A builder of single-wafer process tools needs a vacuum wafer chuck body: the vessel that carries the tool's electrostatic chuck for 150 mm wafers, closes the chamber from below and leads gas from round the wafer to the pump. New tools and spares take 40 a year.

It is pumped, vented and baked repeatedly, and wiped inside from above once the chuck is out. Bare, it stands upright on a bench, where no seal face may touch. It meets nitrogen, argon and oxygen, and must trap no gas.

It must fit (mm):
- **Frame:** 250 opening; six M6 screws and two 6 mm pins on a 284 circle, pins in line with the pump line. It allows 0.75 growth across the circle.
- **Chuck:** 191 flange, 168 clear opening, four M4 on 180; seated 7.5 below the upper seal face.
- **Upper chamber:** centres on a 300 outside diameter; its O-ring needs a flat face from 266 to 282.
- **Pump adapter:** axis 82 above the frame; 63 flange seated 143 from the chuck's axis, 45 spigot reaching 6.5 further in, 32 bore, four M3 on 53.5.
- **Chuck leads:** KF25 bulkhead feedthrough (ISO 2861), central, from below, six M5 on 48.

| Need | Target or limit |
|---|---|
| Frame to upper seal face | at most 135 mm |
| Mass, for one-person lifting | at most 25 kg |
| Loads | 1 bar outside; upper chamber 6 kN; pump line 160 N; chuck 100 N |
| Safety on yield | at least 3 |
| Chuck seat shift on pump-down | at most 0.05 mm |
| Nitrogen conductance, high vacuum | at least 60 l/s |
| Draw round the wafer | even within 20 % |
| Process gas | 0.5 standard l/min at 0.1 to 10 mbar |
| Base pressure | 0.000001 mbar |
| Helium leak | at most 0.00000001 mbar l/s |
| Temperature | 15 to 80 °C; bake 150 °C |
| Cost aim | €3,500 each, tooling included |

---

**What the vacuum asks for**

The atmosphere is the main load. On a floor closing a 260 mm bore it pushes up with about 5.4 kN, taken as 5.8 kN to leave a margin, while the upper chamber presses down with 6 kN. The pump line's 160 N and the chuck's 100 N are small beside these. Strength is therefore mostly a question of the floor and its joint. The harder demands are tightness, even pumping and a chuck that stays put.

**Keeping the chuck still while the floor moves**

One layout stands the chuck on a pedestal in the middle of the floor, with an open gap all round for the gas. But a 12 mm floor of this size rises about 0.06 mm under 1 bar, which already exceeds the allowed 0.05 mm. A 16 mm floor would cure that for 1.7 kg more, yet the pedestal would still stand where the leads' feedthrough has to enter.

I hang the chuck from the wall instead, in a perforated deck across the mouth of the pot. Both sides of the deck see the same pressure, so the only load set directly on it is the chuck. Gas goes down through the deck into one open room and leaves by the side port.

**Drawing evenly from one side**

A port opening straight beside the wafer would draw mostly from that side. The room under the deck evens this out if gas crosses it more easily than it enters. The passages into it should still be much larger than the way out, so that they cost little flow. The adapter fixes the way out at 32 mm, or 8.0 cm².

The deck has free space between the 191 mm chuck seat and the seal face, which starts near 265 mm. Holes of 30 mm on a 227 mm circle fill it. Sixteen give 113 cm², 14 times the port, and leave 14.3 mm of metal between neighbours. Eight would still pass the conductance target, but with wider gaps in the draw round the wafer. Long curved slots would add area that the port cannot use.

In high vacuum, nitrogen passes at 11.8 l/s per cm², less the loss in a short bore:
- port: 8.0 × 11.8 × 0.83 = 79 l/s
- holes: 113 × 11.8 × 0.72 = 960 l/s
- in series: 73 l/s

**A thick wall that earns its metal**

The holes reach out to 257 mm, so a 260 mm bore lets them open fully into the room. The outside is 299 mm, with a 300 mm band, 4.5 mm high, at the rim to centre the upper chamber. That makes a 19.5 mm wall, far more than pressure needs: 0.1 MPa × 149.5 / 19.5 is under 1 MPa.

The port uses the thickness. The adapter's flange sits 6.5 mm deep and its spigot 13 mm deep, leaving 6.5 mm behind the spigot. The M3 holes are blind and leave 5.5 mm, so none of these threads opens into the vacuum.

A 6 mm rolled shell would save about 8 kg. It would then need a welded boss for the port and welded rings for the foot and seal, each one a possible leak and a source of distortion. The solid wall meets the mass limit without them.

The height follows from the port. Its recess ends 113.5 mm above the frame; 1.5 mm of wall, the centring band and the seal face above it bring the total to 120 mm.

**Stainless rather than aluminium**

Aluminium would weigh about a third as much and cut faster. In a bake from 20 to 150 °C, however, it grows 284 × 0.0000235 × 130 = 0.87 mm across the frame's screws, and the frame allows 0.75 mm. Stainless steel 304L grows 0.63 mm. It also withstands nitrogen, argon and oxygen, welds cleanly, electropolishes well and has harder seal faces. Both pieces are 304L.

**Where to put the one seam**

The room is wider than its mouth, so something has to be joined. Boring it through the 168 mm opening would mean cutting 46 mm sideways under the deck. A separate deck would put a seam beside the wafer and the seal face. I make deck and wall one piece, hollow it from the foot and let in a floor.

A bolted floor would need an O-ring groove in the 9 mm between the bore and the frame's threads, and its screws would have to share the frame's circle. It would also add a seal to test, while the room can already be wiped through the chuck opening. The floor is welded.

The plate sits against a shoulder 22 mm above the foot, and the atmosphere presses it there. The contact is 0.85 mm wide, so 5.8 kN gives about 8 MPa. One unbroken 4 mm TIG fillet runs round the vacuum side, so no gap opens into the vacuum. The locating seat is only 2 mm long and widens into a 268 mm recess, which leaves the root open to backing gas, rinse water and test helium.

**The floor and its feedthrough**

Over the bore, 5.8 kN is 0.11 MPa. For a plate supported at its edge, 1.24 × 0.11 × (130 / 12)² gives 16 MPa, and about 32 MPa at the edge of the central bore. The plate's underside lies 10 mm above the foot, which keeps the KF25 face off the bench. The M5 holes are drilled 9.5 mm deep. A pad 100 mm across and 2 mm high on the vacuum side leaves 4.5 mm over them instead of 2.5 mm.

**Seats for the chuck and the upper chamber**

The chuck drops into a counterbore 191 mm across and 7 mm deep. Its ledge is 5 mm thick, with four M4 threads tapped right through so that they trap no gas. The upper chamber seals on a land from 264.6 to 283 mm, raised 0.5 mm so that it can be skimmed alone. A small vee at its inner edge gives the tool a run-out.

**Making forty a year**

The cost aim rules out dies and patterns at this volume, and a casting's pores would threaten the leak limit. The housing starts as a forged ring. Bought rough-turned, with about 1 mm of stock, it weighs roughly 50 kg, against 69 kg for a solid blank, so there is less to buy and cut away. It is hollowed on a vertical lathe and stress relieved. The plate is a disc cut from 16 mm plate, turned on both sides and tapped.

Welding pulls the housing slightly, so every housing face that mates with the tool is cut afterwards. Rim and chuck seat are turned in one chucking to keep them concentric. Foot and ledge holes share one jig. The port's steps all open outward, so they are milled from outside. Electropolishing follows, with the weld's root masked. No bought parts stay in the body; seals, screws and feedthrough belong to the tool.

**Order of assembly**

The plate is laid into the upturned housing and clamped through its central port. The housing is stood up and the floor welded through the centre opening, with argon behind the root. Then come finish turning, drilling, milling, the last skim of the land, electropolishing and cleaning. With the top and side port blanked, the body is helium tested through the floor port and bagged.

**Check against the brief**

- **Interfaces:** met at nominal size; every listed seat, thread circle and bore is provided, with the play of the seats still to be toleranced.
- **Height:** met, 120 mm of the 135 mm allowed.
- **Mass:** met, about 22 kg against a limit of 25 kg.
- **Safety on yield:** below 3 in the weld at 5.8 kN, and still to be tested. At 150 °C yield falls to about 130 MPa, giving the floor about 4. The weld's throat is estimated at 42 MPa under 1 bar, which leaves about 3.1 in a bake, but only about 2.9 at 5.8 kN. The fillet must grow or the floor thicken, and the joint be worked out again before release, with fatigue at its root; the buyer must say how many pumpings and bakes it faces.
- **Chuck seat shift:** to be tested; the deck carries no pressure difference.
- **Conductance:** met, about 73 l/s up to the adapter's spigot, where 60 l/s is needed.
- **Even draw:** to be tested; the holes nearest the port will draw somewhat more. The room's section, 260 × 85.5 mm or 222 cm², is only twice the holes' area, so 20 % isn't shown. The flow through each hole must first be worked out; smaller holes near the port could even it.
- **Process gas:** to be tested. Full flow at 0.1 mbar needs 84 l/s at 0 °C and 109 l/s at 80 °C, against an estimated 130 l/s at which the port chokes. The port sets the limit.
- **Base pressure and leak:** to be tested on each body.
- **Temperature:** met for growth, 0.63 mm where the frame takes 0.75 mm.
- **Wiping from above:** met through the 168 mm opening, though the outer corners lie 46 mm back under the deck.
- **Bench:** met for the bare body. With the feedthrough fitted, its clamp hangs below the foot and the body needs spacers. The raised land needs a cover whenever the body is off the tool.
- **Cost:** not costed; quotes, tooling included, have yet to be set against €3,500. The forged ring, the single weld and the absence of dies and patterns serve it.

design.py (build123d, millimetres) builds the pieces and their assembly, and ends with product, the parts list, where each made piece names the folder of its shop programs. Its other words: joins: how the copies of a body hold; order: each copy with the way it comes from, and how far; stands: false if it is held, hung or bolted down; mounted: what a wall, door or bench holds; part_of: the larger machine; carries: the load of its use; yearly: how many are made in a year; spec: the ratings, loads, sizes and flows of such a product.

FILE: design.py
from build123d import *


MATERIAL = "stainless steel 304L"
EDGE = 0.5  # chamfer on edges that a hand or a seal meets
M3, M4, M5, M6 = 3, 4, 5, 6
PITCH = {M3: 0.5, M4: 0.7, M5: 0.8, M6: 1}

# Wall and rim
HEIGHT = 120
RIM_D, RIM_H, RIM_EDGE = 300, 4.5, 0.3  # turned band that centres the upper chamber
WALL_D, BORE_D = 299, 260
LAND_D, LAND_H = 283, 0.5  # raised land that the upper chamber's O-ring seals on
RUNOUT_D, RUNOUT_DEPTH = 263, 0.8  # open 90 degree vee between land and deck; its depth is from the land
RIM_Z = HEIGHT - LAND_H

PORT_Z, PORT_D = 82, 32
FLANGE_D, FLANGE_DEPTH = 63, 6.5
SPIGOT_D, SPIGOT_DEPTH = 45, 13
PORT_SCREWS, PORT_CIRCLE = 4, 53.5
PORT_THREAD, PORT_DRILL = 5, 7.5  # blind, so that they stay on the air side

# Deck, in one with the wall, so that no seam lies beside the wafer
DECK_T = 12
DECK_Z = RIM_Z - DECK_T
OPENING_D = 168
LEDGE_D, LEDGE_DEPTH = 191, 7  # centres the tool's electrostatic chuck and sets its height
LEDGE_Z = RIM_Z - LEDGE_DEPTH
CHUCK_SCREWS, CHUCK_CIRCLE = 4, 180  # tapped through so that they trap no gas
HOLES, HOLE_D, HOLE_CIRCLE = 16, 30, 227

# Foot: bolted and dowelled to the tool's frame, over an opening for the floor port
FLOOR_Z = 22
SEAT_D, SEAT_H = 262, 2  # short seat that locates the base plate, on the air side of the weld
FOOT_D = 268  # leaves the weld's root open to backing gas, rinse and test helium
FLARE = (FOOT_D - SEAT_D) / 2  # leads the plate into its seat
MOUNTS, MOUNT_CIRCLE, MOUNT_THREAD, MOUNT_DRILL = 6, 284, 11, 14  # blind M6 on the air side
DOWELS, DOWEL_START = 2, 90  # in line with the side port
DOWEL_D, DOWEL_DEPTH = 6, 10  # reamed H7 for the frame's ISO 2338 pins

# Base plate
BASE_D, BASE_T = SEAT_D - 0.3, 12
BASE_Z = FLOOR_Z - BASE_T  # keeps the floor port's seal face off the bench
PAD_D, PAD_H = 100, 2  # thickens the floor over the port's blind threads
KF_BORE, KF_RECESS_D, KF_RECESS_DEPTH = 24, 26.2, 2.5  # KF25 face (ISO 2861) for the feedthrough of the chuck's leads
KF_SCREWS, KF_CIRCLE, KF_THREAD, KF_DRILL = 6, 48, 7.5, 9.5  # M5 for the KF25 bulkhead clamp


def circles(part, *places):
    """The level circular edges at the given (diameter, height) places."""
    return [e for e in part.edges().filter_by(GeomType.CIRCLE) for d, z in places
            if abs(2 * e.radius - d) < 0.01 and abs(e.arc_center.Z - z) < 0.01]


def make_housing():
    with BuildPart() as housing:
        # Wall, rim and seal land
        with BuildSketch():
            Circle(WALL_D / 2)
        extrude(amount=RIM_Z)
        with BuildSketch(Plane.XY.offset(RIM_Z)):
            Circle(RIM_D / 2)
        extrude(amount=-RIM_H)
        with BuildSketch(Plane.XY.offset(RIM_Z)):
            Circle(LAND_D / 2)
            Circle(RUNOUT_D / 2, mode=Mode.SUBTRACT)
        extrude(amount=LAND_H)
        with BuildSketch(Plane.XZ), Locations((RUNOUT_D / 2, HEIGHT)):
            RegularPolygon(RUNOUT_DEPTH, 4)
        revolve(axis=Axis.Z, mode=Mode.SUBTRACT)
        # Room under the deck
        with BuildSketch():
            Circle(BORE_D / 2)
        extrude(amount=DECK_Z, mode=Mode.SUBTRACT)
        # Seat for the base plate, and threads and dowel holes for the frame
        with Locations(-Plane.XY):
            CounterBoreHole(SEAT_D / 2, FOOT_D / 2, FLOOR_Z - SEAT_H - FLARE, FLOOR_Z)
            with Locations((0, 0, SEAT_H + FLARE - FLOOR_Z)):
                CounterSinkHole(SEAT_D / 2, FOOT_D / 2, SEAT_H + FLARE, 90)
            with PolarLocations(MOUNT_CIRCLE / 2, MOUNTS):
                CounterBoreHole((M6 - PITCH[M6]) / 2, M6 / 2, MOUNT_THREAD, MOUNT_DRILL)
            with PolarLocations(MOUNT_CIRCLE / 2, DOWELS, DOWEL_START):
                Hole(DOWEL_D / 2, DOWEL_DEPTH)
        with Locations((0, 0, RIM_Z)):
            # Chuck seat and its threads
            CounterBoreHole(OPENING_D / 2, LEDGE_D / 2, LEDGE_DEPTH)
            with PolarLocations(CHUCK_CIRCLE / 2, CHUCK_SCREWS):
                Hole(M4 / 2)
            # Pumping holes
            with PolarLocations(HOLE_CIRCLE / 2, HOLES):
                Hole(HOLE_D / 2)
        # Stepped side port and its threads
        with Locations(Plane.XZ.offset(WALL_D / 2)), Locations((0, PORT_Z)):
            Hole(FLANGE_D / 2, FLANGE_DEPTH)
            with Locations((0, 0, -FLANGE_DEPTH)):
                CounterSinkHole(SPIGOT_D / 2, SPIGOT_D / 2 + EDGE, SPIGOT_DEPTH - FLANGE_DEPTH, 90)
                with PolarLocations(PORT_CIRCLE / 2, PORT_SCREWS):
                    CounterBoreHole((M3 - PITCH[M3]) / 2, M3 / 2, PORT_THREAD, PORT_DRILL)
            with Locations((0, 0, -SPIGOT_DEPTH)):
                CounterSinkHole(PORT_D / 2, PORT_D / 2 + EDGE, WALL_D / 2, 90)
        # Broken edges: the port's inner mouth, then the level ones
        chamfer(housing.edges().sort_by_distance((0, -BORE_D / 2, PORT_Z))[0], EDGE)
        chamfer(circles(housing, (WALL_D, 0), (FOOT_D, 0), (HOLE_D, DECK_Z), (HOLE_D, RIM_Z), (LEDGE_D, RIM_Z),
                        (OPENING_D, DECK_Z), (OPENING_D, LEDGE_Z)), EDGE)
        chamfer(circles(housing, (RIM_D, RIM_Z)), RIM_EDGE)
    return housing.part


def make_base_plate():
    with BuildPart() as plate:
        with BuildSketch():
            Circle(BASE_D / 2)
        extrude(amount=BASE_T)
        with BuildSketch(Plane.XY.offset(BASE_T)):
            Circle(PAD_D / 2)
        extrude(amount=PAD_H)
        # KF25 port
        with Locations(-Plane.XY):
            CounterBoreHole(KF_BORE / 2, KF_RECESS_D / 2, KF_RECESS_DEPTH)
            with PolarLocations(KF_CIRCLE / 2, KF_SCREWS):
                CounterBoreHole((M5 - PITCH[M5]) / 2, M5 / 2, KF_THREAD, KF_DRILL)
        chamfer(circles(plate, (BASE_D, 0), (PAD_D, BASE_T + PAD_H), (KF_BORE, BASE_T + PAD_H)), EDGE)
    return plate.part


if __name__ == "__main__":
    assembly = Compound(children=[
        Location((0, 0, 0)) * make_housing(),  # Housing-1
        Location((0, 0, BASE_Z)) * make_base_plate(),  # Base plate-1
    ])

IN_VACUUM = ["Housing-1", "Base plate-1"]
product = {
    "name": "Vacuum wafer chuck body",
    "yearly": 40,
    "part_of": "single-wafer vacuum process tool",
    "pieces": {
        "Housing": {"folder": "housing", "material": MATERIAL, "finish": "stainless steel"},
        "Base plate": {"folder": "base_plate", "material": MATERIAL, "finish": "stainless steel"},
    },
    # One unbroken 4 mm TIG fillet on the vacuum side, laid through the centre opening; the bead is not drawn
    "joins": [["Base plate-1", "Housing-1", "weld"]],
    "order": [
        {"put": ["Housing-1"]},
        {"put": ["Base plate-1"], "from": [0, 0, -1], "travel": 50},
    ],
    "stands": False, "mounted": ["Housing-1"],  # bolted down by its foot
    "carries": [{"on": ["Housing-1"], "newtons": 100}],  # chuck and wafer
    "spec": {
        "size": [RIM_D, RIM_D, HEIGHT], "grams": 22000, "wafer": 150,
        "mates": [
            ["Base plate-1", "KF25 port", [0, 0, BASE_Z], [0, 0, -1]],
            ["Housing-1", f"PCD {MOUNT_CIRCLE}", [0, 0, 0], [0, 0, -1]],
            ["Housing-1", f"PCD {CHUCK_CIRCLE}", [0, 0, LEDGE_Z], [0, 0, 1]],
            ["Housing-1", f"PCD {PORT_CIRCLE}", [0, FLANGE_DEPTH - WALL_D / 2, PORT_Z], [0, -1, 0]],
            ["Housing-1", "chamber seal land", [0, 0, HEIGHT], [0, 0, 1]],
        ],
        "vacuum": IN_VACUUM, "wetted": IN_VACUUM, "meets": ["N2", "Ar", "O2"],
        "mbar": 1e-6, "bake_c": 150, "range_c": [15, 80],
        # Process gas at 0.1 to 10 mbar, 1 bar under the air outside, from each pumping hole to the side port
        "flows": [{"of": "nitrogen", "bar": -1, "in": [round(hole.position.X, 1), round(hole.position.Y, 1), RIM_Z - 1],
                   "out": [0, SPIGOT_DEPTH + 1 - WALL_D / 2, PORT_Z], "bore": HOLE_D}
                  for hole in PolarLocations(HOLE_CIRCLE / 2, HOLES)],
        "loads": [  # the atmosphere: round the wall, on the upper chamber, on the base plate and on the pump line's bellows
            {"in": "Housing-1", "bar": -1},
            {"on": "Housing-1", "newtons": 6000, "way": [0, 0, -1]},
            {"on": "Base plate-1", "newtons": 5800, "way": [0, 0, 1]},
            {"on": "Housing-1", "newtons": 160, "way": [0, -1, 0], "at": [0, FLANGE_DEPTH - WALL_D / 2, PORT_Z]},
        ],
    },
}
